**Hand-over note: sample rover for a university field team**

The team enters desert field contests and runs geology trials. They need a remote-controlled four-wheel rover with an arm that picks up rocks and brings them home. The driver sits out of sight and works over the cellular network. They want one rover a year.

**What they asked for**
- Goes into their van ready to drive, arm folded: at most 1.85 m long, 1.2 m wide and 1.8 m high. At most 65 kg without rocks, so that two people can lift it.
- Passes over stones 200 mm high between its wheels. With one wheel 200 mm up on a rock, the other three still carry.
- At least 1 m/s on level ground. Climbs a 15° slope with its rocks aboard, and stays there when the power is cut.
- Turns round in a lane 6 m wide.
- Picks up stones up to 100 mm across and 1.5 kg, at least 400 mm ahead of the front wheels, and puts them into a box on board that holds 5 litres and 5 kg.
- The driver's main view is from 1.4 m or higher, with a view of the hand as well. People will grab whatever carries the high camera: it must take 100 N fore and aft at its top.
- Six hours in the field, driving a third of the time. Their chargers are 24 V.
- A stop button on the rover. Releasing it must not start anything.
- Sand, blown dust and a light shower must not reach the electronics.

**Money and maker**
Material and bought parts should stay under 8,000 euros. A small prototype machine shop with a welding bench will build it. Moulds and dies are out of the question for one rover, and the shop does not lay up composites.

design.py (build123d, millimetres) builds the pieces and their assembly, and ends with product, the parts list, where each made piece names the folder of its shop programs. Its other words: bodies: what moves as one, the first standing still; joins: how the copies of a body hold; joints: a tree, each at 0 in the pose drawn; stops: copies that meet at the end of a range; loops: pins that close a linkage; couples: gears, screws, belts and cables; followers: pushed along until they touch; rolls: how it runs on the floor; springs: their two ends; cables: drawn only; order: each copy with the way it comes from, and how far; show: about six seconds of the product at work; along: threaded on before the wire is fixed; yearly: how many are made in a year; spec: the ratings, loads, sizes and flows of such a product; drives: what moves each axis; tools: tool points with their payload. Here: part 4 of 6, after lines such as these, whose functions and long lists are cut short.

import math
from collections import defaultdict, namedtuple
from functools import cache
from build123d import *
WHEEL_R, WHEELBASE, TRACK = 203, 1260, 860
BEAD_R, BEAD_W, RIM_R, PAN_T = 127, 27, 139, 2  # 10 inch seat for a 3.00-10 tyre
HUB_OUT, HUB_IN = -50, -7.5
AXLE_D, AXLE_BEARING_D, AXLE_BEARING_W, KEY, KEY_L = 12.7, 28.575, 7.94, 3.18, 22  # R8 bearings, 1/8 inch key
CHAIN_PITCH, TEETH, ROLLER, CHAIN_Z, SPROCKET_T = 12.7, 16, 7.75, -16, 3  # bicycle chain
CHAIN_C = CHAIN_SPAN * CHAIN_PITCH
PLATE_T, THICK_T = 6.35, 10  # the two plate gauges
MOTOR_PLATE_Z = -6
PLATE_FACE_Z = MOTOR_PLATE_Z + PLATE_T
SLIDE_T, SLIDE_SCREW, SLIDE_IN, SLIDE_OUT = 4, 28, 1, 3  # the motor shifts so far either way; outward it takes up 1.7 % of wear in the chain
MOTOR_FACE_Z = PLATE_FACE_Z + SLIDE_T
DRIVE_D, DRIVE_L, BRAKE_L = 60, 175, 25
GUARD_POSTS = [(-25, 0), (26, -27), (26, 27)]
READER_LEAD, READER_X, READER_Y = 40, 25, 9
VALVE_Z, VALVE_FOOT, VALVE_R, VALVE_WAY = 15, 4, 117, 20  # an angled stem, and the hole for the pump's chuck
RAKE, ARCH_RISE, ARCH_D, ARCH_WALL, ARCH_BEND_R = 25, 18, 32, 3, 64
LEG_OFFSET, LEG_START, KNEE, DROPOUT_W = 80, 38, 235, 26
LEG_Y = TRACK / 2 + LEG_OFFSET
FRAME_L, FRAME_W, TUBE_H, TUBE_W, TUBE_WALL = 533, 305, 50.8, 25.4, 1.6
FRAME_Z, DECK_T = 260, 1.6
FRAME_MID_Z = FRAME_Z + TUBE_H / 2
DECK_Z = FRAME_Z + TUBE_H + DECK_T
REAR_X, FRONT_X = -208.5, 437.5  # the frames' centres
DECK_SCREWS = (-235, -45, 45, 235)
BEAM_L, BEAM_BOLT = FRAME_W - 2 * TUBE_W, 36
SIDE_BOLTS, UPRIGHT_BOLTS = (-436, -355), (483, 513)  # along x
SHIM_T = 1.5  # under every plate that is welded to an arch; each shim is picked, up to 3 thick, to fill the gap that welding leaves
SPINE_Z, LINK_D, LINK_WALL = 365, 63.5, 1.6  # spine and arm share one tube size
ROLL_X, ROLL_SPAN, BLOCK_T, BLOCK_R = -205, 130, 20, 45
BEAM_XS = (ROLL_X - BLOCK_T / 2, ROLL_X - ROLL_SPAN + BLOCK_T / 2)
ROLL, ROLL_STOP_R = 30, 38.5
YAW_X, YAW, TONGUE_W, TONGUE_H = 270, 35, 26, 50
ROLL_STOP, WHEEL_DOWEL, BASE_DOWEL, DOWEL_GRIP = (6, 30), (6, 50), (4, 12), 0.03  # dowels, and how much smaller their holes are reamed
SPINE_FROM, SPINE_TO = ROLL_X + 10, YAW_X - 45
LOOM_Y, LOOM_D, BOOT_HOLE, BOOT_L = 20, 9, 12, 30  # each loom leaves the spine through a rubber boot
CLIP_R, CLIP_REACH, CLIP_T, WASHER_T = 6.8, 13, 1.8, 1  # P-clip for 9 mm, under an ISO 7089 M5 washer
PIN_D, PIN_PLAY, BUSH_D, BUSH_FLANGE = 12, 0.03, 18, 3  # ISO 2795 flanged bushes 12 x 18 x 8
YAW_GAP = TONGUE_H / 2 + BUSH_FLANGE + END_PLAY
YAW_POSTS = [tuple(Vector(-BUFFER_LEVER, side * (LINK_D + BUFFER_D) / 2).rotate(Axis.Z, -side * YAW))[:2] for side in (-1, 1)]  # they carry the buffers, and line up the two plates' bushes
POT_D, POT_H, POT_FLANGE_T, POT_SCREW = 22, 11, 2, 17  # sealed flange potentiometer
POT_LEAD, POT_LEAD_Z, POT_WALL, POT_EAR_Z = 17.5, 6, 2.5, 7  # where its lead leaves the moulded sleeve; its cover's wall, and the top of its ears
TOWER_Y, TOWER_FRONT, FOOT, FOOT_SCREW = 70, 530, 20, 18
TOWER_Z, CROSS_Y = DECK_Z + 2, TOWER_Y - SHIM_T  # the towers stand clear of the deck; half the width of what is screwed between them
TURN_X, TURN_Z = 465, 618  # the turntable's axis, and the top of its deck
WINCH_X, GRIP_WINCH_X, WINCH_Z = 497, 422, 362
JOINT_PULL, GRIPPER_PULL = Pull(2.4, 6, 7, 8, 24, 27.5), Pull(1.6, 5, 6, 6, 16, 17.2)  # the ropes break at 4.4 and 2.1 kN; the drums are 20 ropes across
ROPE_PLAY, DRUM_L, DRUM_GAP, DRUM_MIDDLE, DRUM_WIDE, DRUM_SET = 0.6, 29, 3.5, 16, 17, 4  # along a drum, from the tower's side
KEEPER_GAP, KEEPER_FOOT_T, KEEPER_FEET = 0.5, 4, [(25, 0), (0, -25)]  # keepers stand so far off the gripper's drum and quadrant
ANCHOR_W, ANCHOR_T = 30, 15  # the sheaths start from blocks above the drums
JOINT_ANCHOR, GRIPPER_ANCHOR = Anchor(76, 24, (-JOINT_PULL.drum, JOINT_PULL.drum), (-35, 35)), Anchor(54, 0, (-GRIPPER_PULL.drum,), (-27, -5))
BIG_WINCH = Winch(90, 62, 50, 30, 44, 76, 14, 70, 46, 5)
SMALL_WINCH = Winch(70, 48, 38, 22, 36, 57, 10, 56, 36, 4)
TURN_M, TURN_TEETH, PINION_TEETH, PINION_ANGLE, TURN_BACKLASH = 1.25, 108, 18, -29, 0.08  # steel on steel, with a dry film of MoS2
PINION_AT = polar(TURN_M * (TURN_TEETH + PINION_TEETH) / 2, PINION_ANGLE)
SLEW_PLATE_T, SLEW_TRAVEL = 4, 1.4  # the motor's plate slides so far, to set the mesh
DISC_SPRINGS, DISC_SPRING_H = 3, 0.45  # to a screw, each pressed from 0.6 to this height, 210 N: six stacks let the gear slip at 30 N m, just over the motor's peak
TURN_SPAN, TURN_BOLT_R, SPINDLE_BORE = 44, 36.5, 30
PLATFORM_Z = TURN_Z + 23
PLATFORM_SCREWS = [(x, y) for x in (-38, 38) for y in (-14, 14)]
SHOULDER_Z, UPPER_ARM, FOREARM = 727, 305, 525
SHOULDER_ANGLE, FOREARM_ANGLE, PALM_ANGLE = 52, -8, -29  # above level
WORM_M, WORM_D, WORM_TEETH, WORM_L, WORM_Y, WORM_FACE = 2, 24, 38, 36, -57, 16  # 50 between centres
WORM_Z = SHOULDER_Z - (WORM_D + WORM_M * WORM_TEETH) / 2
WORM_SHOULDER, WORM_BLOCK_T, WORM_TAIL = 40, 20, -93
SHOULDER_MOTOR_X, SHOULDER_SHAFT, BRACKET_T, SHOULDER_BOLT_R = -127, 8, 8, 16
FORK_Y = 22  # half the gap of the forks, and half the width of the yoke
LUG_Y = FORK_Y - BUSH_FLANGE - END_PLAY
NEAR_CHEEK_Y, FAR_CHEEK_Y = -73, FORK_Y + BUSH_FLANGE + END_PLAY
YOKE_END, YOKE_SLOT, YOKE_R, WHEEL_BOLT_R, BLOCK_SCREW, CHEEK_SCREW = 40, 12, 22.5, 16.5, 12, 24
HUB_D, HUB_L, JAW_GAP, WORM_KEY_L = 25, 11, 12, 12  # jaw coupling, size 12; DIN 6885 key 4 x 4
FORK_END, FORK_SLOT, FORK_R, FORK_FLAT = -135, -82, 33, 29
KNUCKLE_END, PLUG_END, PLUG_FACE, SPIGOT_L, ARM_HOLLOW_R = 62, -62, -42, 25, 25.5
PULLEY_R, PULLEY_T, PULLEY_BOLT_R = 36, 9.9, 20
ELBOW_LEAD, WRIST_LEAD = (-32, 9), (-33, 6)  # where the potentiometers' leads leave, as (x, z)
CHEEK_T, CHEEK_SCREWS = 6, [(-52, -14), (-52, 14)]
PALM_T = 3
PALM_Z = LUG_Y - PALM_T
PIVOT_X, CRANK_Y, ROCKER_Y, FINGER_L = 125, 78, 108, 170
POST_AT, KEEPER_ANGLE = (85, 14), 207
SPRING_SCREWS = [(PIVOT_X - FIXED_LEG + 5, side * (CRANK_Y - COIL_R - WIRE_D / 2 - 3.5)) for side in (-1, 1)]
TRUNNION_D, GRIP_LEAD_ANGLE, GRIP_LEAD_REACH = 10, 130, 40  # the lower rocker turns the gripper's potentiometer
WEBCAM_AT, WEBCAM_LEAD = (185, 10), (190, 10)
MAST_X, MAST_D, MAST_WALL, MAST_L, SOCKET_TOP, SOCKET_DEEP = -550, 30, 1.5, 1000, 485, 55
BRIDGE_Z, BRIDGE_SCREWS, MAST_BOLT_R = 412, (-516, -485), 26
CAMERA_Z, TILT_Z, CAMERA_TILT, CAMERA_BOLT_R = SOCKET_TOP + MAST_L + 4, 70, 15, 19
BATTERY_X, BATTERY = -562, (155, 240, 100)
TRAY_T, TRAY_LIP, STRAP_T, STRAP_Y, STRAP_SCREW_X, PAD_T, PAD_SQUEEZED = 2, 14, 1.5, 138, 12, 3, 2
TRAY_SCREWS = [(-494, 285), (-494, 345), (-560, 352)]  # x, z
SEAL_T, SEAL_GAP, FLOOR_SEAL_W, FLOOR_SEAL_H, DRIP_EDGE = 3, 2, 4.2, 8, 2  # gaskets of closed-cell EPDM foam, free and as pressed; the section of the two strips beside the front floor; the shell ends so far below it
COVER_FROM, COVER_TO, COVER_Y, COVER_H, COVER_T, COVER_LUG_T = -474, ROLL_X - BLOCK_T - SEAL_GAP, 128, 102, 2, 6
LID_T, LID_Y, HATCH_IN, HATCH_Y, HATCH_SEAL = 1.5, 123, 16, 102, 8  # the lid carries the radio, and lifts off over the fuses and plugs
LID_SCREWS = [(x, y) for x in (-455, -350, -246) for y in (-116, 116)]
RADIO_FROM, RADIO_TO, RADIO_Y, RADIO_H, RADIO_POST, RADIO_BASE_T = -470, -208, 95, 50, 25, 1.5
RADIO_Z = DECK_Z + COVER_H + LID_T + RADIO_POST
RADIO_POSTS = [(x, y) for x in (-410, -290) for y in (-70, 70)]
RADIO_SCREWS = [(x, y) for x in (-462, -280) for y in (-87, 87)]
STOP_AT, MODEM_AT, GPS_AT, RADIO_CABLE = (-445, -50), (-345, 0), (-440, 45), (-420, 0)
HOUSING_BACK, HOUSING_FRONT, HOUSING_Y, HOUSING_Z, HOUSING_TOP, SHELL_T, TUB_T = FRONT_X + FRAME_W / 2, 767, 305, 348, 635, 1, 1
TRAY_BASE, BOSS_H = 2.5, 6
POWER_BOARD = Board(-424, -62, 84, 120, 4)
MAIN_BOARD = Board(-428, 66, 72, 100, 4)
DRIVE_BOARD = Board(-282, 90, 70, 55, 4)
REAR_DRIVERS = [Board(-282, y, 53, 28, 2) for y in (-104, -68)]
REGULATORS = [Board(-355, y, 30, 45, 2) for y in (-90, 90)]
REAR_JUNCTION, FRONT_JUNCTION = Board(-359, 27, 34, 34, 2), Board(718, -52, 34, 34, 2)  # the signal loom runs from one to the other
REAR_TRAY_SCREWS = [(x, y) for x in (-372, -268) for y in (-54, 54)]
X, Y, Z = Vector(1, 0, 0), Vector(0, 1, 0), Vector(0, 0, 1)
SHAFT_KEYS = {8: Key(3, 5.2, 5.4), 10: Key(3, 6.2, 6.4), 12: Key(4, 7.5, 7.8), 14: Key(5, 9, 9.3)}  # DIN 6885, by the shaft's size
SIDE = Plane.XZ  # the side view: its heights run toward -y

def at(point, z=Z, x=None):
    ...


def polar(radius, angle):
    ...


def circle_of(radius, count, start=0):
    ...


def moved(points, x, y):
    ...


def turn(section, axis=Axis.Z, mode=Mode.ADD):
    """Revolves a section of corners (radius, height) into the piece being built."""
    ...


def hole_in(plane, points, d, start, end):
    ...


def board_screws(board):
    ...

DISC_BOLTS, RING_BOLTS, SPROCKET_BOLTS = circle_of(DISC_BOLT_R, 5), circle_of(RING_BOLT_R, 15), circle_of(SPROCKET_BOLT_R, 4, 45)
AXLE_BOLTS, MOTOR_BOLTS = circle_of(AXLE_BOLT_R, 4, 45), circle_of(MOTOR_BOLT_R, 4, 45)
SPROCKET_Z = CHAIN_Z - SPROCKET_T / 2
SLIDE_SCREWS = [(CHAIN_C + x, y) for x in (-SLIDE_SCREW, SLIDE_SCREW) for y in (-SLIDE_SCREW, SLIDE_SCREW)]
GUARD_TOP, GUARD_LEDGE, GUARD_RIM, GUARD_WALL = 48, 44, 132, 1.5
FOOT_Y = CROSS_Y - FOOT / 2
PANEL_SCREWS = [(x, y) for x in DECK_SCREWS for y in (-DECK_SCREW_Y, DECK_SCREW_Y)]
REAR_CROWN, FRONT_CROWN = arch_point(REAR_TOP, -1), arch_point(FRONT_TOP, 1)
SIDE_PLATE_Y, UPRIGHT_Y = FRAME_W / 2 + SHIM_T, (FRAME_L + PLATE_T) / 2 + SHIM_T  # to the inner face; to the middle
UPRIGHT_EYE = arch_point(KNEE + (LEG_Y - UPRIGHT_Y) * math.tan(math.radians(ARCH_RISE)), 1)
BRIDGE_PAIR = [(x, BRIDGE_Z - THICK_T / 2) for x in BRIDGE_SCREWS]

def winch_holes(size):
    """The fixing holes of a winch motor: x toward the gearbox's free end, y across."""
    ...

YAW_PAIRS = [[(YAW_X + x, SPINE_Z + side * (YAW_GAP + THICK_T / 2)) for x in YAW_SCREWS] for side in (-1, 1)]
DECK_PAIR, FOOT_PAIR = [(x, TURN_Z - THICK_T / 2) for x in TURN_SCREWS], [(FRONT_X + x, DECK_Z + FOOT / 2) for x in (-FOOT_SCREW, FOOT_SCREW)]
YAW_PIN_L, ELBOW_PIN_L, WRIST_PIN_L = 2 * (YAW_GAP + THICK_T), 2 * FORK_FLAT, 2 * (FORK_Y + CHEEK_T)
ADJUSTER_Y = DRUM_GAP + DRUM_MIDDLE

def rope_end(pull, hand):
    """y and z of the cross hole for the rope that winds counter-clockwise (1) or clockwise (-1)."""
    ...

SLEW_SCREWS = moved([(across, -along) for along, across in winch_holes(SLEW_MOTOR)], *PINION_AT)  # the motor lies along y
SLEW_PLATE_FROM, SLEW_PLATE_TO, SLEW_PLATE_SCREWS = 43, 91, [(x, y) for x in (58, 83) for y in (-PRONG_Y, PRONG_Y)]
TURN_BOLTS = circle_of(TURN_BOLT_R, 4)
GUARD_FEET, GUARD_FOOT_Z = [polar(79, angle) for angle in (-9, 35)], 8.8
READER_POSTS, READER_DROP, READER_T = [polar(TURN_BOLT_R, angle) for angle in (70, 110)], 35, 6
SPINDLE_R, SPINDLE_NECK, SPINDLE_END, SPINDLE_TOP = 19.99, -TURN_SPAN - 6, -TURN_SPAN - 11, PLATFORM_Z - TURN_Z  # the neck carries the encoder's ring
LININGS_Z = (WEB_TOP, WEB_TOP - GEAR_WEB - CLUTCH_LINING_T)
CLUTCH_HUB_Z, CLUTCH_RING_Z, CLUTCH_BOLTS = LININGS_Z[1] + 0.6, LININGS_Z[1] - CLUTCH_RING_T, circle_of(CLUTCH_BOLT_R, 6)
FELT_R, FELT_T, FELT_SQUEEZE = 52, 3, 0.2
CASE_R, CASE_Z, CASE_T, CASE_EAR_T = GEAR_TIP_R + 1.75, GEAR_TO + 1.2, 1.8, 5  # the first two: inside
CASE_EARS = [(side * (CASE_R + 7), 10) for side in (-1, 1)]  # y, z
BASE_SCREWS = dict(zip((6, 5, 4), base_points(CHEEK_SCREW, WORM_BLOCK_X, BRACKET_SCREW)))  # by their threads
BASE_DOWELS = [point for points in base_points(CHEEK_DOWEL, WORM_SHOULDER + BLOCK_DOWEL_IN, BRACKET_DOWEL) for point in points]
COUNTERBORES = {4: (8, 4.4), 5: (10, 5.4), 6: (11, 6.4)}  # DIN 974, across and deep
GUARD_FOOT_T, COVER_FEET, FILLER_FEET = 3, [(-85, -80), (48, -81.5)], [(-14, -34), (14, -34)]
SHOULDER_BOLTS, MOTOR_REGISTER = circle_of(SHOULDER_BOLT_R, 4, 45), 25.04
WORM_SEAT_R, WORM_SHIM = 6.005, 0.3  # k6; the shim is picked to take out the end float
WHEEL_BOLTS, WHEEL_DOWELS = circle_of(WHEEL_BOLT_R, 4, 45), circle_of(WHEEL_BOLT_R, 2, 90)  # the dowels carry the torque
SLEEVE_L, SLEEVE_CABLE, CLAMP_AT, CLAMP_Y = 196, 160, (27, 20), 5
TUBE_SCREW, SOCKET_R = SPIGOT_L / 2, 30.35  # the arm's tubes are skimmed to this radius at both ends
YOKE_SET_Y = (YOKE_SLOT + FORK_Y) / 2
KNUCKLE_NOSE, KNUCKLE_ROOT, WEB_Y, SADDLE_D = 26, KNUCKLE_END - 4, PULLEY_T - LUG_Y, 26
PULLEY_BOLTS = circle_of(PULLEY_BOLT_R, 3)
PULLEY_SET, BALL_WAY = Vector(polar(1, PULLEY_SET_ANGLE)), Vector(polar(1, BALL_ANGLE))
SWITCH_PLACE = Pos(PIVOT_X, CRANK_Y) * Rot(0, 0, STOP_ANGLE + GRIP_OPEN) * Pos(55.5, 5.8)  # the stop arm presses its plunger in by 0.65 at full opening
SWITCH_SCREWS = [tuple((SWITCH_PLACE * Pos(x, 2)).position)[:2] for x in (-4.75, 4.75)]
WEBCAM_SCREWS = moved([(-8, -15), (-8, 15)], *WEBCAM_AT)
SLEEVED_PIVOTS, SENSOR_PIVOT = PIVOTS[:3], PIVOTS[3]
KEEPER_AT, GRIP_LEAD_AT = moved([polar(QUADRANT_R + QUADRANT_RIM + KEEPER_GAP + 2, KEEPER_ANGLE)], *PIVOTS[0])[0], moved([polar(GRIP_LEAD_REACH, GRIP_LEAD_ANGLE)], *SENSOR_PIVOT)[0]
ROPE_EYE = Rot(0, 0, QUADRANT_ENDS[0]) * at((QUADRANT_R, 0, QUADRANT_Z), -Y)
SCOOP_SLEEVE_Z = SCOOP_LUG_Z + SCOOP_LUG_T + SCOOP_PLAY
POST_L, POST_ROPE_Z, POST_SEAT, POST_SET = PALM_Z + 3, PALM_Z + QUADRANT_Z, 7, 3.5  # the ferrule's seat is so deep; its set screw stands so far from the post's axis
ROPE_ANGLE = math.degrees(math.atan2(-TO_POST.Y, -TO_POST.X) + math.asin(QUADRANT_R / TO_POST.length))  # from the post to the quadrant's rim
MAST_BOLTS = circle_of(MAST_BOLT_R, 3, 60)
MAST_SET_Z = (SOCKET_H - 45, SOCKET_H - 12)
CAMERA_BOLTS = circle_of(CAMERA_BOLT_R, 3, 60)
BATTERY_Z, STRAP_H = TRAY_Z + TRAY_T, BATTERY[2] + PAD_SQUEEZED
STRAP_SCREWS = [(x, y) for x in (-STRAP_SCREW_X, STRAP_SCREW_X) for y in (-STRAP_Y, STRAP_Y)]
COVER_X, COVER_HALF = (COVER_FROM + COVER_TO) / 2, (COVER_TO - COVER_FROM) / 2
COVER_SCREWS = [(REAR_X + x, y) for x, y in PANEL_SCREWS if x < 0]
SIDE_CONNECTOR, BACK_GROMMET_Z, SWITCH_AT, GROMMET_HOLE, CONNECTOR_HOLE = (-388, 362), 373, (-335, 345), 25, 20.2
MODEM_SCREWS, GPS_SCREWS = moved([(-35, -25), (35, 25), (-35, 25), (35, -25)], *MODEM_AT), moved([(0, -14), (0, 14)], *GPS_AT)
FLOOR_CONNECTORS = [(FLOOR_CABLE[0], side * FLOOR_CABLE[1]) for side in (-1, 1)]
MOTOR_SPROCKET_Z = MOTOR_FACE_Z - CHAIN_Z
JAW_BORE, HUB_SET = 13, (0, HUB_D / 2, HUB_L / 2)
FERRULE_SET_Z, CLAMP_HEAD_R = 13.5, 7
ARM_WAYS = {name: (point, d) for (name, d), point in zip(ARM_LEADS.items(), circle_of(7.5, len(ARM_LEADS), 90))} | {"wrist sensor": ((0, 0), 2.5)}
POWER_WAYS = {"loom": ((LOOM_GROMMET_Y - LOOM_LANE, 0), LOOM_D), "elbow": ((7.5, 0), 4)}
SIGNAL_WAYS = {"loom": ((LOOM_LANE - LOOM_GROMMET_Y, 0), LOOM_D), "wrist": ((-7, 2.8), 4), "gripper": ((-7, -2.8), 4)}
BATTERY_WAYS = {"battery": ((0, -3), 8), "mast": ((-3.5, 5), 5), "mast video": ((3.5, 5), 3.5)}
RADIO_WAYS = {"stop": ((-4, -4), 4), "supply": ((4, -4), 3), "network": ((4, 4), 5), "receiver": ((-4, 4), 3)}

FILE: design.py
def grommet(panel, ways):  # the panel lies under z = 0
    groove_r, lip_r = GROMMET_HOLE / 2, GROMMET_HOLE / 2 + 1.5
    with BuildPart() as bung:
        turn([(0, -1), (groove_r - 2.2, -1), (groove_r - 2.2, -panel - 2), (groove_r, -panel - 2), (lip_r, -panel - 0.5), (lip_r, -panel), (groove_r, -panel), (groove_r, 0), (lip_r + 1, 0), (lip_r + 1, 2, 1.2), (0, 2)])
        for point, d in ways.values():
            hole_in(Plane.XY, [point], d, -1, 2)
    return bung.part


def make_arm_grommet():
    return grommet(TUB_T, ARM_WAYS)


def make_power_grommet():
    return grommet(TUB_T, POWER_WAYS)


def make_signal_grommet():
    return grommet(TUB_T, SIGNAL_WAYS)


def make_battery_grommet():
    return grommet(COVER_T, BATTERY_WAYS)


def make_radio_grommet():
    return grommet(LID_T, RADIO_WAYS)


# ---- Build sheet: where each copy lies, on which body, and how it gets there. Screws in metal that have no lock nut are set with thread locker.
PLACES, BODIES, JOINS = defaultdict(list), {"rear": []}, []


def way(place, direction=Z):
    return (place * Pos(direction)).position - place.position


def spot(place, *point):
    return (place * Pos(*point)).position


def last(piece, back=0):
    return f"{piece}-{len(PLACES[piece]) - back}"


def numbers(vector):
    return [round(v, 5) for v in vector]


def together(parts, direction, travel):
    """One step for several copies, each (piece, body, place)."""
    copies = []
    for piece, body, place in parts:
        PLACES[piece].append(place)
        BODIES.setdefault(body, []).append(last(piece))
        copies.append(last(piece))
    return [{"put": copies, "from": numbers(direction), "travel": travel}]


def put(piece, body, places, direction=None, travel=30):
    """Copies that come from one direction, or else each along its own axis."""
    ways = defaultdict(list)
    for place in places if isinstance(places, list) else [places]:
        ways[tuple(numbers(way(place) if direction is None else direction))].append((piece, body, place))
    return [step for key, parts in ways.items() for step in together(parts, key, travel)]


def screws(piece, body, base, points, height, direction=Z):
    """Screws or nuts at points of a piece, with their bearing faces at that height."""
    length = float(piece.rpartition("x")[2]) if "screw" in piece else 12
    return put(piece, body, [base * at((x, y, height), direction) for x, y in points], travel=length + 3)


def group(name, steps, direction, travel):
    return [{"group": name, "steps": steps}, {"put": ["@" + name], "from": numbers(direction), "travel": travel}]


def other_way(steps, **words):
    return [{"put": step["put"], **words} for step in steps]


def join(first, second, how):
    JOINS.append([first, second, how])


def side_view(x, y, z):
    """For a plate drawn in x and z, whose thickness runs from y toward -y."""
    return at((x, y, z), -Y, X)


def bearing(use, housing, outer_body, inner_body, place, direction):
    steps = together([(f"{use} bearing outer", outer_body, place), (f"{use} bearing inner", inner_body, place)], direction, 15)
    join(last(f"{use} bearing outer"), housing, "press")
    return steps


def bush(housing, body, place):
    steps = put("Bush", body, place, travel=8)
    join(last("Bush"), housing, "press")
    return steps


def sensor(body, shaft_body, pin, place, screw_l=14):
    """A potentiometer under its cover; the place's z points away from the pin's end. It centres itself on the pin before its screws are tightened."""
    steps = together([("Potentiometer", body, place), ("Potentiometer shaft", shaft_body, place)], way(place), 12)
    join(last("Potentiometer shaft"), pin, "press")
    return [*steps, *put("Sensor cover", body, place, travel=12), *screws(f"Cap screw M3x{screw_l}", body, place, circle_of(POT_SCREW, 2), POT_EAR_Z)]


def fit(piece, body, places, host, how, travel=12, direction=None):
    """Copies that are each joined to one host."""
    steps = put(piece, body, places, direction, travel)
    JOINS.extend([copy, host, how] for step in steps for copy in step["put"])
    return steps


def grommets(use, body, place, panel_copy):
    return fit(f"{use} grommet", body, place, panel_copy, "snap", 8)


CONNECTORS = {
    "rear": [at((SIDE_CONNECTOR[0], side * COVER_Y, SIDE_CONNECTOR[1]), Y * side, Z * side) for side in (-1, 1)],
    "front": [at((*point, HOUSING_Z), -Z, X) for point in FLOOR_CONNECTORS],
}


def wheel_sockets(body, panel):
    return [*put("Wheel socket", body, CONNECTORS[body], travel=12), *put("Socket nut", body, [place * at((0, 0, -panel), -Z, X) for place in CONNECTORS[body]], travel=9)]


def frame(body, middle, long_way, long_tube, short_tube, beams):
    across, centre = Z.cross(long_way), Vector(middle, 0, FRAME_MID_Z)
    long_at, short_at = (FRAME_W - TUBE_W) / 2, (FRAME_L - TUBE_W) / 2
    steps = put(long_tube, body, at(centre - across * long_at, Z, long_way), Z)
    steps += put("Cross beam", body, [at(centre + long_way * offset, Z, across) for offset in beams], Z, 60)
    for side in (-1, 1):
        steps += put(short_tube, body, at(centre + long_way * side * short_at, Z * side, across), long_way * side)
    steps += put(long_tube, body, at(centre + across * long_at, -Z, long_way), across)
    for long_back in (0, 1):
        for back in (0, 1):
            join(last(long_tube, long_back), last(short_tube, back), "weld")  # TIG
            join(last(long_tube, long_back), last("Cross beam", back), "weld")
        tube = PLACES[long_tube][-1 - long_back]
        steps += fit("Rivet nut", body, [tube * at((x, 0, side * TUBE_H / 2), Z * side) for side in (-1, 1) for x in DECK_SCREWS], last(long_tube, long_back), "crimp")
    return steps


def arch_weldment(body, end, tube, plates, uprights=()):
    """The arch, the plates that are set on it from the side, and its two dropouts. A jig holds them by the axles' bores and the plates' edges."""
    leg = Vector(-end * math.sin(math.radians(RAKE)), 0, math.cos(math.radians(RAKE)))
    steps = put(tube, body, at((end * WHEELBASE / 2, 0, WHEEL_R), Y.cross(leg), Y), Z)
    for piece, place in plates:
        steps += put(piece, body, place, X * end, 70)
        steps += put("Saddle cap", body, place * Rot(0, 0, 90 + 90 * end), X * -end, 40)
        JOINS.extend([first, second, "weld"] for first, second in ((last(piece), last(tube)), (last("Saddle cap"), last(tube)), (last("Saddle cap"), last(piece))))
    for place in uprights:
        steps += put("Upright", body, place, Y.cross(leg), 70)
        join(last("Upright"), last(tube), "weld")
    for side in (-1, 1):
        steps += put("Dropout", body, at((end * WHEELBASE / 2, side * LEG_Y, WHEEL_R), Y * end, leg), -leg)
        join(last("Dropout"), last(tube), "weld")
    return steps


def edge_shims(body, pair, half):
    """On both edges of a piece that stands between two plates, at a pair of screws (x, z)."""
    (first, z), (second, _) = pair
    return put("Edge shim", body, [at(((first + second) / 2, side * half, z), Y * side, X) for side in (-1, 1)], X, 55)


def frame_bolts(body, xs, half):
    """Bolts through an upright plate, a shim, a crush sleeve and a side tube."""
    steps = []
    for side in (-1, 1):
        inward = [at((x, side * (half - TUBE_WALL), FRAME_MID_Z), Y * -side) for x in xs]
        steps += put("Crush sleeve", body, inward)
        steps += put("Button screw M6x45", body, [at((x, side * (half + SHIM_T + PLATE_T), FRAME_MID_Z), Y * side) for x in xs], travel=48)
        steps += put("Frame shim", body, [at((x, side * half, FRAME_MID_Z), Y * side, X * -side) for x in xs], Z, 45)
        steps += put("Sleeve washer", body, [place * Pos(0, 0, TUBE_W - TUBE_WALL) for place in inward], travel=16)
        steps += put("Lock nut M6", body, [place * Pos(0, 0, TUBE_W - TUBE_WALL + 1.6) for place in inward], travel=16)
    return steps


WHEELS = [(f"{body} {side_name} wheel", body, at((end * WHEELBASE / 2, side * TRACK / 2, WHEEL_R), Y * -side, Z)) for body, end in (("rear", -1), ("front", 1)) for side_name, side in (("right", -1), ("left", 1))]


def wheel(name, body, place):
    inward, output = way(place), name + " motor"
    motor = place * at((CHAIN_C, 0, MOTOR_FACE_Z), -Z, X)
    sprocket = motor * Pos(0, 0, MOTOR_SPROCKET_Z)
    hub = put("Wheel hub", name, place)
    hub += bearing("Wheel", last("Wheel hub"), name, body, place * Pos(0, 0, HUB_IN - AXLE_BEARING_W), inward)
    hub += put("Bearing spacer", body, place * Pos(0, 0, HUB_OUT + AXLE_BEARING_W), -inward, 40)
    hub += bearing("Wheel", last("Wheel hub"), name, body, place * Pos(0, 0, HUB_OUT), -inward)
    hub += put("Wheel sprocket", name, place * Pos(0, 0, SPROCKET_Z))
    hub += screws("Button screw M4x12", name, place, SPROCKET_BOLTS, SPROCKET_Z + SPROCKET_T)
    hub += put("Encoder ring", name, place, travel=10)
    join(last("Encoder ring"), last("Wheel hub"), "glue")
    rim = put("Wheel pan", name, place)
    rim += put("Tyre", name, place, -inward, 80)
    rim += put("Rim ring", name, place * at((0, 0, -BEAD_W), -Z, X))
    rim += screws("Button screw M5x8", name, place, RING_BOLTS, PAN_T - BEAD_W)
    rim += put("Tyre valve", name, place * at((-BEAD_R, 0, VALVE_Z), X, Z), travel=10)
    join(last("Tyre valve"), last("Tyre"), "glue")  # it is vulcanised to the inner tube, and goes through the rim with it
    steps = put("Motor plate", body, place * Pos(0, 0, MOTOR_PLATE_Z))
    steps += put("Axle", body, place, travel=100)
    steps += screws("Cap screw M5x10", body, place, AXLE_BOLTS, PLATE_FACE_Z + 4)
    steps += put("Encoder reader", body, place, -inward)
    steps += screws("Cap screw M3x10", body, place, [(READER_X, -READER_Y), (READER_X, READER_Y)], PLATE_FACE_Z)
    unit = put("Motor slide", body, place * Pos(0, 0, PLATE_FACE_Z))
    unit += together([("Drive motor", body, motor), ("Drive shaft", output, motor)], inward, 35)
    unit += screws("Button screw M5x12", body, motor, MOTOR_BOLTS, SLIDE_T)
    steps += group(name + " motor", unit, inward, 40)
    steps += screws("Button screw M5x10", body, place, SLIDE_SCREWS, MOTOR_FACE_Z)  # loosened again to tension the chain
    steps += put("Motor sprocket", output, sprocket)
    steps += put("Set screw M4x6", output, sprocket * at((13.5, 0, 6.5), X), travel=8)
    steps += group(name + " hub", hub, -inward, 90)
    steps += other_way(put("Chain", body, place * Pos(0, 0, CHAIN_Z)), in_place="wound")
    steps += group(name + " rim", rim, -inward, 130)
    steps += screws("Button screw M5x8", name, place, DISC_BOLTS, HUB_OUT, -Z)
    steps += put("Chain guard", body, place, travel=DRIVE_L + 10)
    steps += fit("Valve plug", body, place * Pos(-VALVE_R, 0, GUARD_LEDGE), last("Chain guard"), "snap", 8)
    steps += screws("Cap screw M4x12", body, place, GUARD_POSTS, PLATE_FACE_Z + 7)
    steps += put("Axle collar", body, place * at((0, 0, HUB_OUT), -Z), travel=45)
    steps += put("Axle key", body, place, Z, 8)
    end = place * at((0, 0, -LEG_OFFSET - DROPOUT_W / 2), -Z)
    return [*group(name, steps, inward, 30), *put("Axle washer", body, end), *put("Button screw M5x12", body, end * Pos(0, 0, 1.2))]


REAR_DECK, FRONT_DECK = at((REAR_X, 0, DECK_Z - DECK_T)), at((FRONT_X, 0, DECK_Z - DECK_T), Z, Y)
FLOOR = Location()
SPINE = Pos(0, 0, SPINE_Z)


def rear_body():
    steps = frame("rear", REAR_X, X, "Rear long tube", "Rear short tube", [x - REAR_X for x in BEAM_XS])
    plates = [("Side plate", side_view(REAR_CROWN[0], y, REAR_CROWN[1])) for y in (-SIDE_PLATE_Y, SIDE_PLATE_Y + PLATE_T)]
    steps += group("rear arch", arch_weldment("rear", -1, "Rear arch", plates), Z, 60)
    steps += frame_bolts("rear", SIDE_BOLTS, FRAME_W / 2)
    steps += put("Rear deck", "rear", REAR_DECK, X, 540)
    steps += screws("Button screw M4x10", "rear", REAR_DECK, [(x, y) for x, y in PANEL_SCREWS if x > 0], DECK_T)
    steps += fit("Deck gasket", "rear", Pos(COVER_X, 0, DECK_Z), "Rear deck-1", "glue")
    steps += put("Rear tray", "rear", Pos(COVER_X, 0, DECK_Z), Z, 100)
    steps += screws("Button screw M3x10", "rear", FLOOR, REAR_TRAY_SCREWS, DECK_Z + TRAY_BASE)
    steps += screws("Lock nut M3", "rear", FLOOR, REAR_TRAY_SCREWS, DECK_Z - DECK_T, -Z)
    housing = put("Roll housing", "rear", SPINE * Pos(ROLL_X - ROLL_SPAN, 0, 0))
    for x, outward in ((ROLL_X - BLOCK_T, X), (ROLL_X - ROLL_SPAN + BLOCK_T, -X)):
        block = at((x, 0, SPINE_Z), outward, Z.cross(outward))
        housing += fit("Roll block", "rear", block, "Roll housing-1", "glue", 25)  # retaining compound, with both feet on a surface plate
        housing += bearing("Roll", "Roll housing-1", "rear", "spine", block * Pos(0, 0, BLOCK_T - 7), outward)
    housing += fit("Roll stop", "rear", at((ROLL_X - BLOCK_T, 0, SPINE_Z + ROLL_STOP_R), X), "Roll block-1", "press", 25)
    steps += group("roll housing", housing, Z, 30)
    return [*steps, *screws("Cap screw M6x16", "rear", FLOOR, [(x, y) for x in BEAM_XS for y in (-BEAM_BOLT, BEAM_BOLT)], DECK_Z - DECK_T - TUBE_WALL, -Z)]


def spine():
    steps = put("Spine tube", "spine", SPINE * Pos(SPINE_FROM, 0, 0))
    steps += put("Spine journal", "spine", SPINE * Pos(ROLL_X, 0, 0), -X, 45)
    insert = put("Spine insert", "spine", SPINE * Pos(YAW_X, 0, 0))
    insert += fit("Loom boot", "spine", [SPINE * at((SPINE_TO - 2, y, 0), X) for y in (-LOOM_Y, LOOM_Y)], "Spine insert-1", "glue", 75, -X)
    steps += group("spine insert", insert, X, 45)
    for end in ("Spine journal-1", "Spine insert-1"):
        join(end, "Spine tube-1", "glue")  # epoxy
    return [*group("spine", steps, X, 140), *put("Spine circlip", "spine", at((ROLL_X - ROLL_SPAN, 0, SPINE_Z), -X, Z), travel=12)]


TURNTABLE = Pos(TURN_X, 0, TURN_Z)
SLEW = TURNTABLE * at((*PINION_AT, 0), Z, -Y)
Station = namedtuple("Station", "name kind size pull anchor x side")
WINCHES = [
    *[Station(name, "Joint", BIG_WINCH, JOINT_PULL, JOINT_ANCHOR, WINCH_X, side) for name, side in (("elbow", -1), ("wrist", 1))],
    Station("gripper", "Gripper", SMALL_WINCH, GRIPPER_PULL, GRIPPER_ANCHOR, GRIP_WINCH_X, 1),
]


def tower_screws(pair, piece="Cap screw M5x20"):
    return [*edge_shims("front", pair, CROSS_Y), *put(piece, "front", [at((x, side * (TOWER_Y + PLATE_T), z), Y * side) for side in (-1, 1) for x, z in pair], travel=65)]


def slip_clutch():
    """Built on the spindle and set on the bench."""
    steps = put("Spindle", "turntable", TURNTABLE)
    steps += fit("Felt ring", "turntable", TURNTABLE * Pos(0, 0, CASE_Z + (CASE_T - FELT_T) / 2), "Spindle-1", "glue")
    for piece, z in (("Clutch lining", LININGS_Z[0]), ("Slew gear", 0), ("Clutch lining", LININGS_Z[1]), ("Clutch ring", CLUTCH_RING_Z)):
        steps += put(piece, "turntable", TURNTABLE * Pos(0, 0, z), -Z, 75)
    for k in range(DISC_SPRINGS):  # every other one lies upside down
        steps += put("Disc spring", "turntable", [TURNTABLE * at((x, y, CLUTCH_RING_Z - (k + k % 2) * DISC_SPRING_H), Z if k % 2 else -Z) for x, y in CLUTCH_BOLTS], -Z, 65)
    return [*steps, *screws("Button screw M4x16", "turntable", TURNTABLE, CLUTCH_BOLTS, CLUTCH_RING_Z - DISC_SPRINGS * DISC_SPRING_H, -Z)]


def turntable():
    steps = put("Turntable deck", "front", TURNTABLE * Pos(0, 0, -THICK_T))
    steps += put("Turntable housing", "front", TURNTABLE, -Z)
    steps += screws("Cap screw M4x12", "front", TURNTABLE, TURN_BOLTS, -15, -Z)
    steps += bearing("Turntable", "Turntable housing-1", "front", "turntable", TURNTABLE * Pos(0, 0, -TURN_SPAN), -Z)
    steps += put("Spindle spacer", "turntable", TURNTABLE * Pos(0, 0, 7 - TURN_SPAN), travel=40)
    steps += bearing("Turntable", "Turntable housing-1", "front", "turntable", TURNTABLE * Pos(0, 0, -7), Z)
    steps += group("spindle", slip_clutch(), Z, 65)
    steps += put("Spindle circlip", "turntable", TURNTABLE * at((0, 0, -TURN_SPAN), -Z, X), travel=15)
    steps += fit("Slew encoder ring", "turntable", TURNTABLE, "Spindle-1", "glue", 8, -Z)  # on the arm's side of the clutch, so that a slip loses no position
    steps += put("Reader spacer", "front", [TURNTABLE * Pos(x, y, SPINDLE_NECK) for x, y in READER_POSTS], -Z)
    steps += put("Slew reader", "front", TURNTABLE, -Z)
    steps += screws("Cap screw M3x45", "front", TURNTABLE, READER_POSTS, SPINDLE_NECK - READER_T, -Z)
    pinion = TURNTABLE * Pos(*PINION_AT, 0) * Rot(0, 0, PINION_ANGLE * (1 + TURN_TEETH / PINION_TEETH) + 180 / PINION_TEETH)
    motor = put("Slew plate", "front", TURNTABLE)
    motor += together([("Slew motor", "front", SLEW), ("Slew motor shaft", "slew pinion", pinion)], -Z, 30)
    motor += screws("Countersunk screw M4x10", "front", TURNTABLE, SLEW_SCREWS, SLEW_PLATE_T)
    motor += fit("Slew pinion", "slew pinion", pinion, "Slew motor shaft-1", "glue", 16)  # the flat drives it; retaining compound keeps it on
    steps += [{"group": "slew motor", "steps": motor}, {"put": ["@slew motor"], "path": [[3.5, -1, 0], [25, 0, 0], [0, 0, 60]]}]
    steps += screws("Button screw M5x12", "front", TURNTABLE, SLEW_PLATE_SCREWS, SLEW_PLATE_T)  # tightened with a feeler of 0.15 in the mesh
    steps += put("Pinion guard", "front", TURNTABLE)
    steps += screws("Button screw M4x8", "front", TURNTABLE, GUARD_FEET, GUARD_FOOT_Z)
    steps += put("Gear cover", "front", TURNTABLE, -X, 80)
    seam = TURNTABLE * Plane.YZ.location
    steps += [*screws("Cap screw M3x16", "front", seam, CASE_EARS, -CASE_EAR_T, -Z), *screws("Lock nut M3", "front", seam, CASE_EARS, CASE_EAR_T)]
    return group("turntable", steps, Z, 70)


def drum_place(station):
    """Its z points away from the tower, and its x to the anchor block."""
    return at((station.x, station.side * (TOWER_Y - DRUM_GAP), WINCH_Z), Y * -station.side, Z.rotate(Axis.Y, -station.anchor.lean))


def drum_hand(station, k):
    """The sense in which the rope from that adjuster winds onto its drum."""
    return -station.side * math.copysign(1, station.anchor.adjusters[k])


def winch(station):
    name, kind, size, pull, anchor, x, side = station
    body, motor, barrel = name + " winch", at((x, side * (TOWER_Y + PLATE_T), WINCH_Z), Y * -side, -Z), drum_place(station)
    steps = together([(f"{kind} winch", "front", motor), (f"{kind} winch shaft", body, barrel * Pos(0, 0, -PLATE_T - DRUM_GAP))], Y * side, 40)
    steps += screws(f"Button screw M{size.screw}x12", "front", motor, winch_holes(size), PLATE_T)
    steps += put(f"{kind} drum", body, barrel, travel=30)
    steps += put("Set screw M4x10", body, barrel * at((SHAFT_KEYS[size.shaft].top + 10, 0, DRUM_SET), X), travel=22)
    ends = [rope_end(pull, drum_hand(station, k)) for k in range(len(anchor.adjusters))]
    steps += put("Set screw M4x6", body, [barrel * Pos(0, y, z + pull.rope / 2 + 6) for y, z in ends], travel=22)
    block = Pos(x, side * TOWER_Y, WINCH_Z) * Rot(0, -anchor.lean, 0) * at((0, 0, anchor.reach), Z, X * side)
    steps += put(f"{kind} anchor", "front", block, Y * -side)
    back, front = sorted((block * at((along, -ANCHOR_W, 0), -Y) for along in anchor.screws), key=lambda place: place.position.X)
    seats = [block * Pos(along, -ADJUSTER_Y, ANCHOR_T / 2) for along in anchor.adjusters]
    if pull == JOINT_PULL:  # the block's front screw holds a loom's clip too
        clip = at(front.position, Y * -side, X * side)
        steps += [*put("Cap screw M5x35", "front", back, travel=38), *put("Loom clip", "front", clip, travel=10), *put("Plain washer", "front", clip * Pos(0, 0, CLIP_T), travel=15)]
        return [*steps, *put("Cap screw M5x40", "front", clip * Pos(0, 0, CLIP_T + WASHER_T), travel=43), *put("Barrel adjuster", "front", seats, travel=14)]
    steps += [*put("Cap screw M5x35", "front", [back, front], travel=38), *put("Gripper adjuster", "front", seats, travel=14)]
    steps += put("Set screw M3x5", "front", seats[0] * at((0, -pull.ferrule / 2 - 5, FERRULE_SET_Z), -Y), travel=8)
    keeper = barrel * Pos(0, 0, -DRUM_GAP)
    return [*steps, *put("Drum keeper", "front", keeper, travel=36), *screws("Button screw M3x10", "front", keeper, KEEPER_FEET, KEEPER_FOOT_T)]


def yaw_plate(side):
    steps = put("Yaw plate", "front", Pos(YAW_X, 0, SPINE_Z + side * (YAW_GAP + THICK_T / 2) - THICK_T / 2))
    return [*steps, *bush(last("Yaw plate"), "front", at((YAW_X, 0, SPINE_Z + side * YAW_GAP), Z * -side))]


def front_body():
    steps = frame("front", FRONT_X, Y, "Front long tube", "Front short tube", (-FOOT_Y, FOOT_Y))
    steps += put("Front deck", "front", FRONT_DECK)
    steps += screws("Button screw M4x10", "front", FRONT_DECK, [(x, y) for x, y in PANEL_SCREWS if y > 0], DECK_T)
    steps += put("Tower foot", "front", [Pos(FRONT_X, y, DECK_Z + FOOT / 2) for y in (-FOOT_Y, FOOT_Y)])
    steps += screws("Cap screw M6x16", "front", FLOOR, [(FRONT_X + x, y) for x in (-BEAM_BOLT, BEAM_BOLT) for y in (-FOOT_Y, FOOT_Y)], DECK_Z - DECK_T - TUBE_WALL, -Z)
    plates = [(piece, side_view(FRONT_CROWN[0], y, FRONT_CROWN[1])) for piece, y in (("Right tower", -TOWER_Y), ("Left tower", TOWER_Y + PLATE_T))]
    uprights = [side_view(UPRIGHT_EYE[0], side * UPRIGHT_Y + PLATE_T / 2, UPRIGHT_EYE[1]) for side in (-1, 1)]
    steps += group("front arch", arch_weldment("front", 1, "Front arch", plates, uprights), Z, 60)
    steps += frame_bolts("front", UPRIGHT_BOLTS, FRAME_L / 2)
    steps += tower_screws(FOOT_PAIR, "Button screw M5x20")
    fork = yaw_plate(-1)
    for x, y in YAW_POSTS:
        fork += fit("Yaw post", "front", SPINE * Pos(YAW_X + x, y, 0), "Yaw plate-1", "press")
        fork += fit("Yaw buffer", "front", SPINE * Pos(YAW_X + x, y, 0), last("Yaw post"), "glue", 60)
    fork += group("upper yaw plate", yaw_plate(1), Z, 25)
    JOINS.extend([post, "Yaw plate-2", "press"] for post in ("Yaw post-1", "Yaw post-2"))
    steps += group("yaw fork", fork, -X, 80)
    steps += [step for pair in YAW_PAIRS for step in tower_screws(pair)]
    return [*steps, *[step for station in sorted(WINCHES, key=lambda station: station.x) for step in winch(station)], *turntable(), *tower_screws(DECK_PAIR)]


def yaw_joint():
    steps = put("Yaw pin", "spine", Pos(YAW_X, 0, SPINE_Z - YAW_PIN_L / 2), travel=80)
    steps += put("Set screw M5x6", "spine", at((YAW_X + (PIN_D - PIN_PLAY) / 2 + 6, 0, SPINE_Z), X), travel=9)
    return [*steps, *sensor("front", "spine", "Yaw pin-1", at((YAW_X, 0, SPINE_Z - YAW_PIN_L / 2), -Z, -Y))]


PLATFORM = Pos(TURN_X, 0, PLATFORM_Z)
WORM_AXIS = Pos(TURN_X, WORM_Y, WORM_Z)
UPPER = Pos(TURN_X, 0, SHOULDER_Z) * Rot(0, -SHOULDER_ANGLE, 0)
FORK = UPPER * Pos(UPPER_ARM, 0, 0)
LOWER = Pos(FORK.position) * Rot(0, -FOREARM_ANGLE, 0)
WRIST = LOWER * Pos(FOREARM, 0, 0)
PALM = Pos(WRIST.position) * Rot(0, -PALM_ANGLE, 0) * side_view(0, 0, 0)
SWITCH = PALM * Pos(0, 0, -PALM_Z) * SWITCH_PLACE
PIN_R = (PIN_D - PIN_PLAY) / 2


def guard(piece, feet):
    return [*put(piece, "turntable", Pos(UPPER.position), Z, 100), *screws("Button screw M3x10", "turntable", PLATFORM, feet, THICK_T + GUARD_FOOT_T)]


def keyed_hub(piece, bore, place):
    return [*put(piece, "worm", place, travel=15), *put("Set screw M4x6", "worm", place * at((0, bore / 2 + 6, HUB_SET[2]), Y), travel=10)]


def shoulder_drive():
    pitch_angle = 360 / WORM_TEETH
    off_centre = (SHOULDER_ANGLE + 90 + pitch_angle / 2) % pitch_angle - pitch_angle / 2  # the wheel's lowest tooth
    worm = WORM_AXIS * Rot(-off_centre * WORM_TEETH, 0, 0)
    train = [*put("Worm", "worm", worm), *put("Worm shim", "worm", worm * at((WORM_SHOULDER - WORM_SHIM, 0, 0), X), travel=15)]
    for side in (-1, 1):
        block = WORM_AXIS * at((side * (WORM_SHOULDER + WORM_BLOCK_T), 0, 0), X * -side, Y * -side)
        end = put("Worm block", "turntable", block)
        end += bearing("Worm", last("Worm block"), "turntable", "worm", block * Pos(0, 0, WORM_BLOCK_T - 8), X * -side)
        join(last("Worm bearing inner"), "Worm-1", "press")
        train += group(f"worm block {(side + 3) // 2}", end, X * side, 60)
    train += fit("Worm cap", "turntable", WORM_AXIS * at((WORM_SHOULDER + WORM_BLOCK_T, 0, 0), X), "Worm block-2", "press", 10)
    train += put("Worm key", "worm", worm, travel=8)
    train += keyed_hub("Worm hub", 12, worm * at((WORM_TAIL + HUB_L, 0, 0), -X, Z))
    train += put("Coupling spider", "worm", worm * at((WORM_TAIL, 0, 0), -X, Z), travel=15)
    motor = WORM_AXIS * at((SHOULDER_MOTOR_X, 0, 0), X, Y)
    unit = put("Motor bracket", "turntable", motor)
    unit += together([("Shoulder motor", "turntable", motor), ("Shoulder motor shaft", "worm", worm * at((SHOULDER_MOTOR_X, 0, 0), X, Z))], -X, 25)
    unit += screws("Button screw M4x16", "turntable", motor, SHOULDER_BOLTS, BRACKET_T)
    unit += keyed_hub("Motor hub", SHOULDER_SHAFT, worm * at((WORM_TAIL - JAW_GAP - HUB_L, 0, 0), X, Z))
    over = WORM_AXIS * at((SHOULDER_MOTOR_X, 0, 0), -X, -Z)
    unit += fit("Motor sleeve", "turntable", over, "Shoulder motor-1", "clamp", 125)
    unit += [*screws("Cap screw M3x16", "turntable", over * SIDE.location, [CLAMP_AT], CLAMP_Y), *screws("Lock nut M3", "turntable", over * SIDE.location, [CLAMP_AT], -CLAMP_Y, -Z)]
    train += group("shoulder motor", unit, -X, 25)
    steps = put("Platform", "turntable", PLATFORM)
    steps += fit("Base dowel", "turntable", [PLATFORM * Pos(x, y, THICK_T - BASE_DOWEL[1] / 2) for x, y in BASE_DOWELS], "Platform-1", "press")
    steps += group("worm", train, Z, 30)
    for y, outward in ((NEAR_CHEEK_Y, -Y), (FAR_CHEEK_Y, Y)):
        cheek = put("Shoulder cheek", "turntable", at((TURN_X, y, SHOULDER_Z), outward, Z.cross(outward)))
        cheek += bush(last("Shoulder cheek"), "turntable", at((TURN_X, y, SHOULDER_Z), -outward))
        steps += group(last("Shoulder cheek").lower(), cheek, Z, 30)
    for d, points in BASE_SCREWS.items():
        steps += screws(f"Cap screw M{d}x16", "turntable", PLATFORM, points, COUNTERBORES[d][1], -Z)
    steps += guard("Cover filler", FILLER_FEET)
    return [*group("shoulder drive", steps, Z, 20), *screws("Cap screw M5x16", "turntable", PLATFORM, PLATFORM_SCREWS, THICK_T)]


def tube_screws(body, base, x):
    return put("Button screw M4x6", body, [base * at(Vector(x, 0, 0) + out * LINK_D / 2, out) for out in (Y, Z, -Y, -Z)], travel=9)

def pulley_fittings(body, pulley):
    steps = put("Set screw M4x10", body, pulley * at(PULLEY_SET * (PIN_R + 10) + Z * PULLEY_T / 2, PULLEY_SET), travel=35)
    return [*steps, *put("Rope ball", body, pulley * Pos(BALL_WAY * PULLEY_R + Z * PULLEY_T / 2), way(pulley, BALL_WAY), 8)]


def upper_arm():
    along, wheel_place = way(UPPER, X), UPPER * side_view(0, WORM_Y, 0)
    steps = put("Shoulder yoke", "upper arm", UPPER)
    steps += put("Wheel spacer", "upper arm", UPPER * side_view(0, -FORK_Y, 0))
    steps += fit("Wheel dowel", "upper arm", [wheel_place * Pos(x, y, WORM_FACE / 2 - 1 - WHEEL_DOWEL[1]) for x, y in WHEEL_DOWELS], "Wheel spacer-1", "press", 40)
    steps += put("Worm wheel", "upper arm", wheel_place)
    steps += screws("Cap screw M5x50", "upper arm", wheel_place, WHEEL_BOLTS, WORM_FACE / 2)
    steps += put("Upper arm tube", "upper arm", UPPER * Pos(YOKE_END, 0, 0), along)
    steps += put("Elbow fork", "upper arm", FORK, along)
    steps += [*tube_screws("upper arm", UPPER, YOKE_END + TUBE_SCREW), *tube_screws("upper arm", FORK, FORK_END - TUBE_SCREW)]
    for side in (-1, 1):
        steps += bush("Elbow fork-1", "upper arm", FORK * at((0, side * FORK_Y, 0), Y * -side))
    steps += fit("Lead sleeve", "upper arm", FORK * at((ELBOW_LEAD[0], FORK_Y, ELBOW_LEAD[1]), -Y), "Elbow fork-1", "glue")
    steps = group("upper arm", steps, Z, 50)
    steps += put("Drive stub", "upper arm", UPPER * at((0, -YOKE_SLOT, 0), -Y), travel=75)
    steps += put("Sensor stub", "upper arm", UPPER * at((0, FAR_CHEEK_Y + THICK_T, 0), -Y), Y)
    steps += put("Set screw M4x10", "upper arm", [UPPER * at((-PIN_R - 10, y, 0), -X) for y in (-YOKE_SET_Y, YOKE_SET_Y)], travel=18)
    steps += guard("Worm cover", COVER_FEET)
    return [*steps, *sensor("turntable", "upper arm", "Sensor stub-1", at((TURN_X, FAR_CHEEK_Y + THICK_T, SHOULDER_Z), Y, -Z))]


ELBOW_PULLEY, WRIST_PULLEY = LOWER * side_view(0, WEB_Y, 0), PALM * Pos(0, 0, PALM_Z - PULLEY_T)


def forearm():
    along = way(LOWER, X)
    steps = put("Elbow knuckle", "forearm", LOWER)
    steps += put("Pulley", "forearm", ELBOW_PULLEY)
    steps += screws("Button screw M4x16", "forearm", ELBOW_PULLEY, PULLEY_BOLTS, WEB_Y, -Z)
    steps += put("Elbow saddle", "forearm", LOWER * side_view(0, 0, 0), Y, 25)
    join("Elbow saddle-1", "Elbow knuckle-1", "glue")  # epoxy
    steps += put("Forearm tube", "forearm", LOWER * Pos(KNUCKLE_END, 0, 0), along)
    steps += put("Wrist plug", "forearm", WRIST, along)
    steps += [*tube_screws("forearm", LOWER, KNUCKLE_END + TUBE_SCREW), *tube_screws("forearm", WRIST, PLUG_END - TUBE_SCREW)]
    for side in (-1, 1):
        steps += put("Wrist cheek", "forearm", WRIST * side_view(0, side * FORK_Y + CHEEK_T * (side > 0), 0), Y * side)
        steps += bush(last("Wrist cheek"), "forearm", WRIST * at((0, side * FORK_Y, 0), Y * -side))
        steps += screws("Button screw M5x12", "forearm", WRIST * side_view(0, 0, 0), CHEEK_SCREWS, -side * (FORK_Y + CHEEK_T), Z * -side)
    steps = group("forearm", steps, along, 70)
    steps += put("Elbow pin", "forearm", FORK * at((0, FORK_FLAT, 0), -Y), Y, 62)
    steps += pulley_fittings("forearm", ELBOW_PULLEY)
    return [*steps, *sensor("upper arm", "forearm", "Elbow pin-1", FORK * at((0, FORK_FLAT, 0), Y, -X))]


UPPER_CRANK, LOWER_CRANK = PALM * Pos(PIVOT_X, CRANK_Y), PALM * Pos(PIVOT_X, -CRANK_Y)
POST = PALM * Pos(*POST_AT, -PALM_Z) * Rot(0, 0, ROPE_ANGLE)
GRIP_SENSOR = PALM * at((*SENSOR_PIVOT, -LUG_Y), -Z, Vector(polar(1, GRIP_LEAD_ANGLE + 90)))


def pivot_bolts(body, points, length, half):
    return [*screws(f"Button screw M5x{length}", body, PALM, points, half), *screws("Lock nut M5", body, PALM, points, -half, -Z)]


def gripper():
    right, ahead = way(PALM), way(PALM, X)
    steps = put("Left palm plate", "palm", PALM * Pos(0, 0, -LUG_Y))
    steps += put("Sheath post", "palm", POST)
    steps += put("Set screw M3x5", "palm", POST * at((-POST_SET, -GRIPPER_PULL.ferrule / 2 - 5, POST_ROPE_Z), -Y), travel=8)
    steps += screws("Button screw M4x8", "palm", PALM, [POST_AT], -LUG_Y, -Z)
    steps += [*screws("Button screw M4x10", "palm", PALM, SPRING_SCREWS, -LUG_Y, -Z), *screws("Lock nut M4", "palm", PALM, SPRING_SCREWS, -PALM_Z)]  # the springs' fixed legs lie on these nuts
    steps += together([("Limit switch", "palm", SWITCH), ("Switch plunger", "switch plunger", SWITCH)], right, 30)
    steps += screws("Cap screw M2x10", "palm", PALM, SWITCH_SCREWS, 6.4 - PALM_Z)
    steps += put("Pivot sleeve", "palm", [PALM * Pos(x, y, -PALM_Z) for x, y in SLEEVED_PIVOTS])
    steps += put("Gripper spring", "lower crank", LOWER_CRANK)
    steps += put("Upper spring", "upper crank", UPPER_CRANK)
    steps += put("Lower crank", "lower crank", LOWER_CRANK, travel=35)
    steps += put("Upper crank", "upper crank", UPPER_CRANK, travel=35)
    steps += other_way(put("Rope stop", "upper crank", UPPER_CRANK * ROPE_EYE), in_place="threaded")
    steps += put("Rocker", "upper rocker", PALM * Pos(PIVOT_X, ROCKER_Y), travel=35)
    steps += put("Sensor rocker", "lower rocker", PALM * Pos(*SENSOR_PIVOT), travel=35)
    steps += put("Wrist saddle", "palm", PALM * Pos(0, 0, -PALM_Z))
    lid = put("Right palm plate", "palm", PALM * Pos(0, 0, PALM_Z))
    lid += put("Pulley", "palm", WRIST_PULLEY, -right)
    lid += screws("Button screw M4x12", "palm", PALM, PULLEY_BOLTS, LUG_Y)
    lid += put("Webcam", "palm", PALM * Pos(*WEBCAM_AT, LUG_Y))
    lid += screws("Button screw M3x5", "palm", PALM, WEBCAM_SCREWS, LUG_Y + 2)
    steps += [*group("right palm plate", lid, right, 20), *pivot_bolts("palm", SLEEVED_PIVOTS, 45, LUG_Y)]
    steps += screws("Button screw M4x25", "palm", PALM, [KEEPER_AT], LUG_Y)  # keeps a slack rope in the quadrant's groove
    steps += fit("Lead sleeve", "palm", PALM * at((*GRIP_LEAD_AT, -LUG_Y), -Z), "Left palm plate-1", "glue")
    steps += sensor("palm", "lower rocker", "Sensor rocker-1", GRIP_SENSOR, POT_EAR_Z + PALM_T)
    for name, side in (("lower", -1), ("upper", 1)):
        eyes = [(PIVOT_X + FINGER_L, side * y) for y in (CRANK_Y, ROCKER_Y)]
        steps += put(f"{name.title()} scoop", f"{name} scoop", PALM * Pos(*eyes[0]), ahead)
        steps += put("Scoop sleeve", f"{name} scoop", [PALM * Pos(x, y, -SCOOP_SLEEVE_Z) for x, y in eyes], travel=45)
        steps += [step for end in (-1, 1) for step in screws("Plain washer", f"{name} scoop", PALM, eyes, end * SCOOP_SLEEVE_Z, Z * end)]
        steps += pivot_bolts(f"{name} scoop", eyes, 50, SCOOP_SLEEVE_Z + WASHER_T)
    steps = group("gripper", steps, ahead, 110)
    steps += put("Wrist pin", "palm", WRIST * at((0, FORK_Y + CHEEK_T, 0), -Y), Y, 60)
    steps += pulley_fittings("palm", WRIST_PULLEY)
    return [*steps, *sensor("forearm", "palm", "Wrist pin-1", WRIST * at((0, FORK_Y + CHEEK_T, 0), Y, X))]


REAR_BOARDS_Z = DECK_Z + TRAY_BASE + BOSS_H
FRONT_BOARDS_Z = HOUSING_Z + TUB_T + TRAY_BASE + BOSS_H
CAMERA = Pos(MAST_X, 0, CAMERA_Z)


def boards(body, height, kinds):
    steps = []
    for piece, layout in kinds:
        steps += put(piece, body, [Pos(board.x, board.y, height) for board in layout], travel=10)
    return [*steps, *screws("Tapping screw 2.9x9.5", body, FLOOR, [p for _, layout in kinds for board in layout for p in moved(board_screws(board), board.x, board.y)], height + 1.6)]


def battery():
    tray = Pos(BATTERY_X, 0, BATTERY_Z)
    steps = put("Battery tray", "rear", tray, -X, 170)
    steps += put("Button screw M5x8", "rear", [at((x, side * (SIDE_PLATE_Y - TRAY_T), z), Y * -side) for side in (-1, 1) for x, z in TRAY_SCREWS], travel=10)
    steps += other_way(put("Battery", "rear", tray), path=[[0, 0, TRAY_LIP + 1], [-170, 0, 0]])
    strap = [*put("Battery strap", "rear", tray), *fit("Strap pad", "rear", tray * at((0, 0, STRAP_H), -Z, X), "Battery strap-1", "glue")]
    steps += [{"group": "strap", "steps": strap}, {"put": ["@strap"], "path": [[0, 0, 3], [-170, 0, 0]]}]
    return [*steps, *screws("Button screw M4x10", "rear", tray, STRAP_SCREWS, STRAP_T), *screws("Lock nut M4", "rear", tray, STRAP_SCREWS, -TRAY_T, -Z)]


def mast():
    foot = Pos(MAST_X, 0, BRIDGE_Z)
    steps = put("Mast bridge", "rear", foot * Pos(0, 0, -THICK_T))
    steps += put("Mast socket", "rear", foot)
    steps += screws("Cap screw M5x12", "rear", foot, MAST_BOLTS, 5)
    steps = group("mast foot", steps, -X, 150)
    steps += edge_shims("rear", BRIDGE_PAIR, FRAME_W / 2)
    steps += put("Button screw M5x20", "rear", [at((x, side * (SIDE_PLATE_Y + PLATE_T), z), Y * side) for side in (-1, 1) for x, z in BRIDGE_PAIR], travel=24)
    steps += put("Mast", "rear", Pos(MAST_X, 0, SOCKET_TOP - SOCKET_DEEP), travel=60)
    steps += put("Set screw M5x6", "rear", [foot * at((-MAST_D / 2 - 6, 0, z), -X) for z in MAST_SET_Z], travel=9)
    head = CAMERA * Pos(0, 0, TILT_Z) * Rot(0, -CAMERA_TILT, 0)
    top = put("Mast cap", "rear", CAMERA * Pos(0, 0, -4))
    top += together([("Camera base", "rear", CAMERA), ("Camera yoke", "camera yoke", CAMERA), ("Camera head", "camera head", head), ("Camera lens", "camera head", head)], Z, 10)
    top += screws("Cap screw M3x10", "rear", CAMERA, CAMERA_BOLTS, -4, -Z)
    join("Mast cap-1", "Mast-1", "glue")
    return [*steps, *group("mast camera", top, Z, 25)]


def rear_electronics():
    middle = Pos(COVER_X, 0, 0)
    steps = boards("rear", REAR_BOARDS_Z, [("Power board", [POWER_BOARD]), ("Main controller", [MAIN_BOARD]), ("Drive controller", [DRIVE_BOARD]), ("Wheel driver", REAR_DRIVERS), ("Regulator", REGULATORS), ("Junction board", [REAR_JUNCTION])])
    base_top, roof = RADIO_Z + RADIO_BASE_T, DECK_Z + COVER_H
    button = Pos(*STOP_AT, RADIO_Z + RADIO_H)
    housing = put("Radio housing", "rear", middle * Pos(0, 0, base_top))
    housing += put("Stop button", "rear", button, travel=42)
    housing += put("Stop button nut", "rear", button * at((0, 0, -1.8), -Z), travel=50)
    radio = put("Radio base", "rear", middle * Pos(0, 0, RADIO_Z))
    radio += grommets("Radio", "rear", Pos(*RADIO_CABLE, base_top), "Radio base-1")
    radio += put("Standoff", "rear", [Pos(x, y, roof + LID_T) for x, y in RADIO_POSTS], -Z)
    radio += screws("Button screw M4x8", "rear", FLOOR, RADIO_POSTS, base_top)
    radio += [*put("Modem", "rear", Pos(*MODEM_AT, base_top)), *put("Positioning receiver", "rear", at((*GPS_AT, base_top), Z, Y))]
    radio += screws("Button screw M3x5", "rear", FLOOR, [*MODEM_SCREWS, *GPS_SCREWS], RADIO_Z, -Z)
    radio += [*group("radio housing", housing, Z, 35), *screws("Tapping screw 2.9x9.5", "rear", FLOOR, RADIO_SCREWS, RADIO_Z, -Z)]
    cover = put("Electronics cover", "rear", middle * Pos(0, 0, DECK_Z))
    cover += fit("Threaded insert", "rear", [Pos(x, y, roof) for x, y in LID_SCREWS], "Electronics cover-1", "press")
    cover += fit("Lid gasket", "rear", middle * Pos(0, 0, roof - SEAL_GAP), "Electronics cover-1", "glue")
    cover += wheel_sockets("rear", COVER_T)
    cover += grommets("Battery", "rear", at((COVER_FROM + COVER_T, 0, BACK_GROMMET_Z), X, Y), "Electronics cover-1")
    switch = at((SWITCH_AT[0], -COVER_Y, SWITCH_AT[1]), -Y)
    cover += [*put("Main switch", "rear", switch), *put("Main switch nut", "rear", switch * at((0, 0, -COVER_T), -Z))]
    steps += fit("Spine gasket", "rear", at((ROLL_X - BLOCK_T - SEAL_T, 0, SPINE_Z), X, Y), "Roll block-1", "glue", 100, Z)
    steps += [*group("electronics cover", cover, Z, 100), *screws("Button screw M4x16", "rear", FLOOR, COVER_SCREWS, DECK_Z + COVER_LUG_T)]
    lid = put("Cover lid", "rear", middle * Pos(0, 0, roof))
    lid += grommets("Radio", "rear", Pos(*RADIO_CABLE, roof + LID_T), "Cover lid-1")
    lid += [*group("radio", radio, Z, 10), *screws("Button screw M4x8", "rear", FLOOR, RADIO_POSTS, roof, -Z)]
    return [*steps, *group("cover lid", lid, Z, 20), *screws("Button screw M4x6", "rear", FLOOR, LID_SCREWS, roof + LID_T)]  # the leads are plugged in before the lid goes on
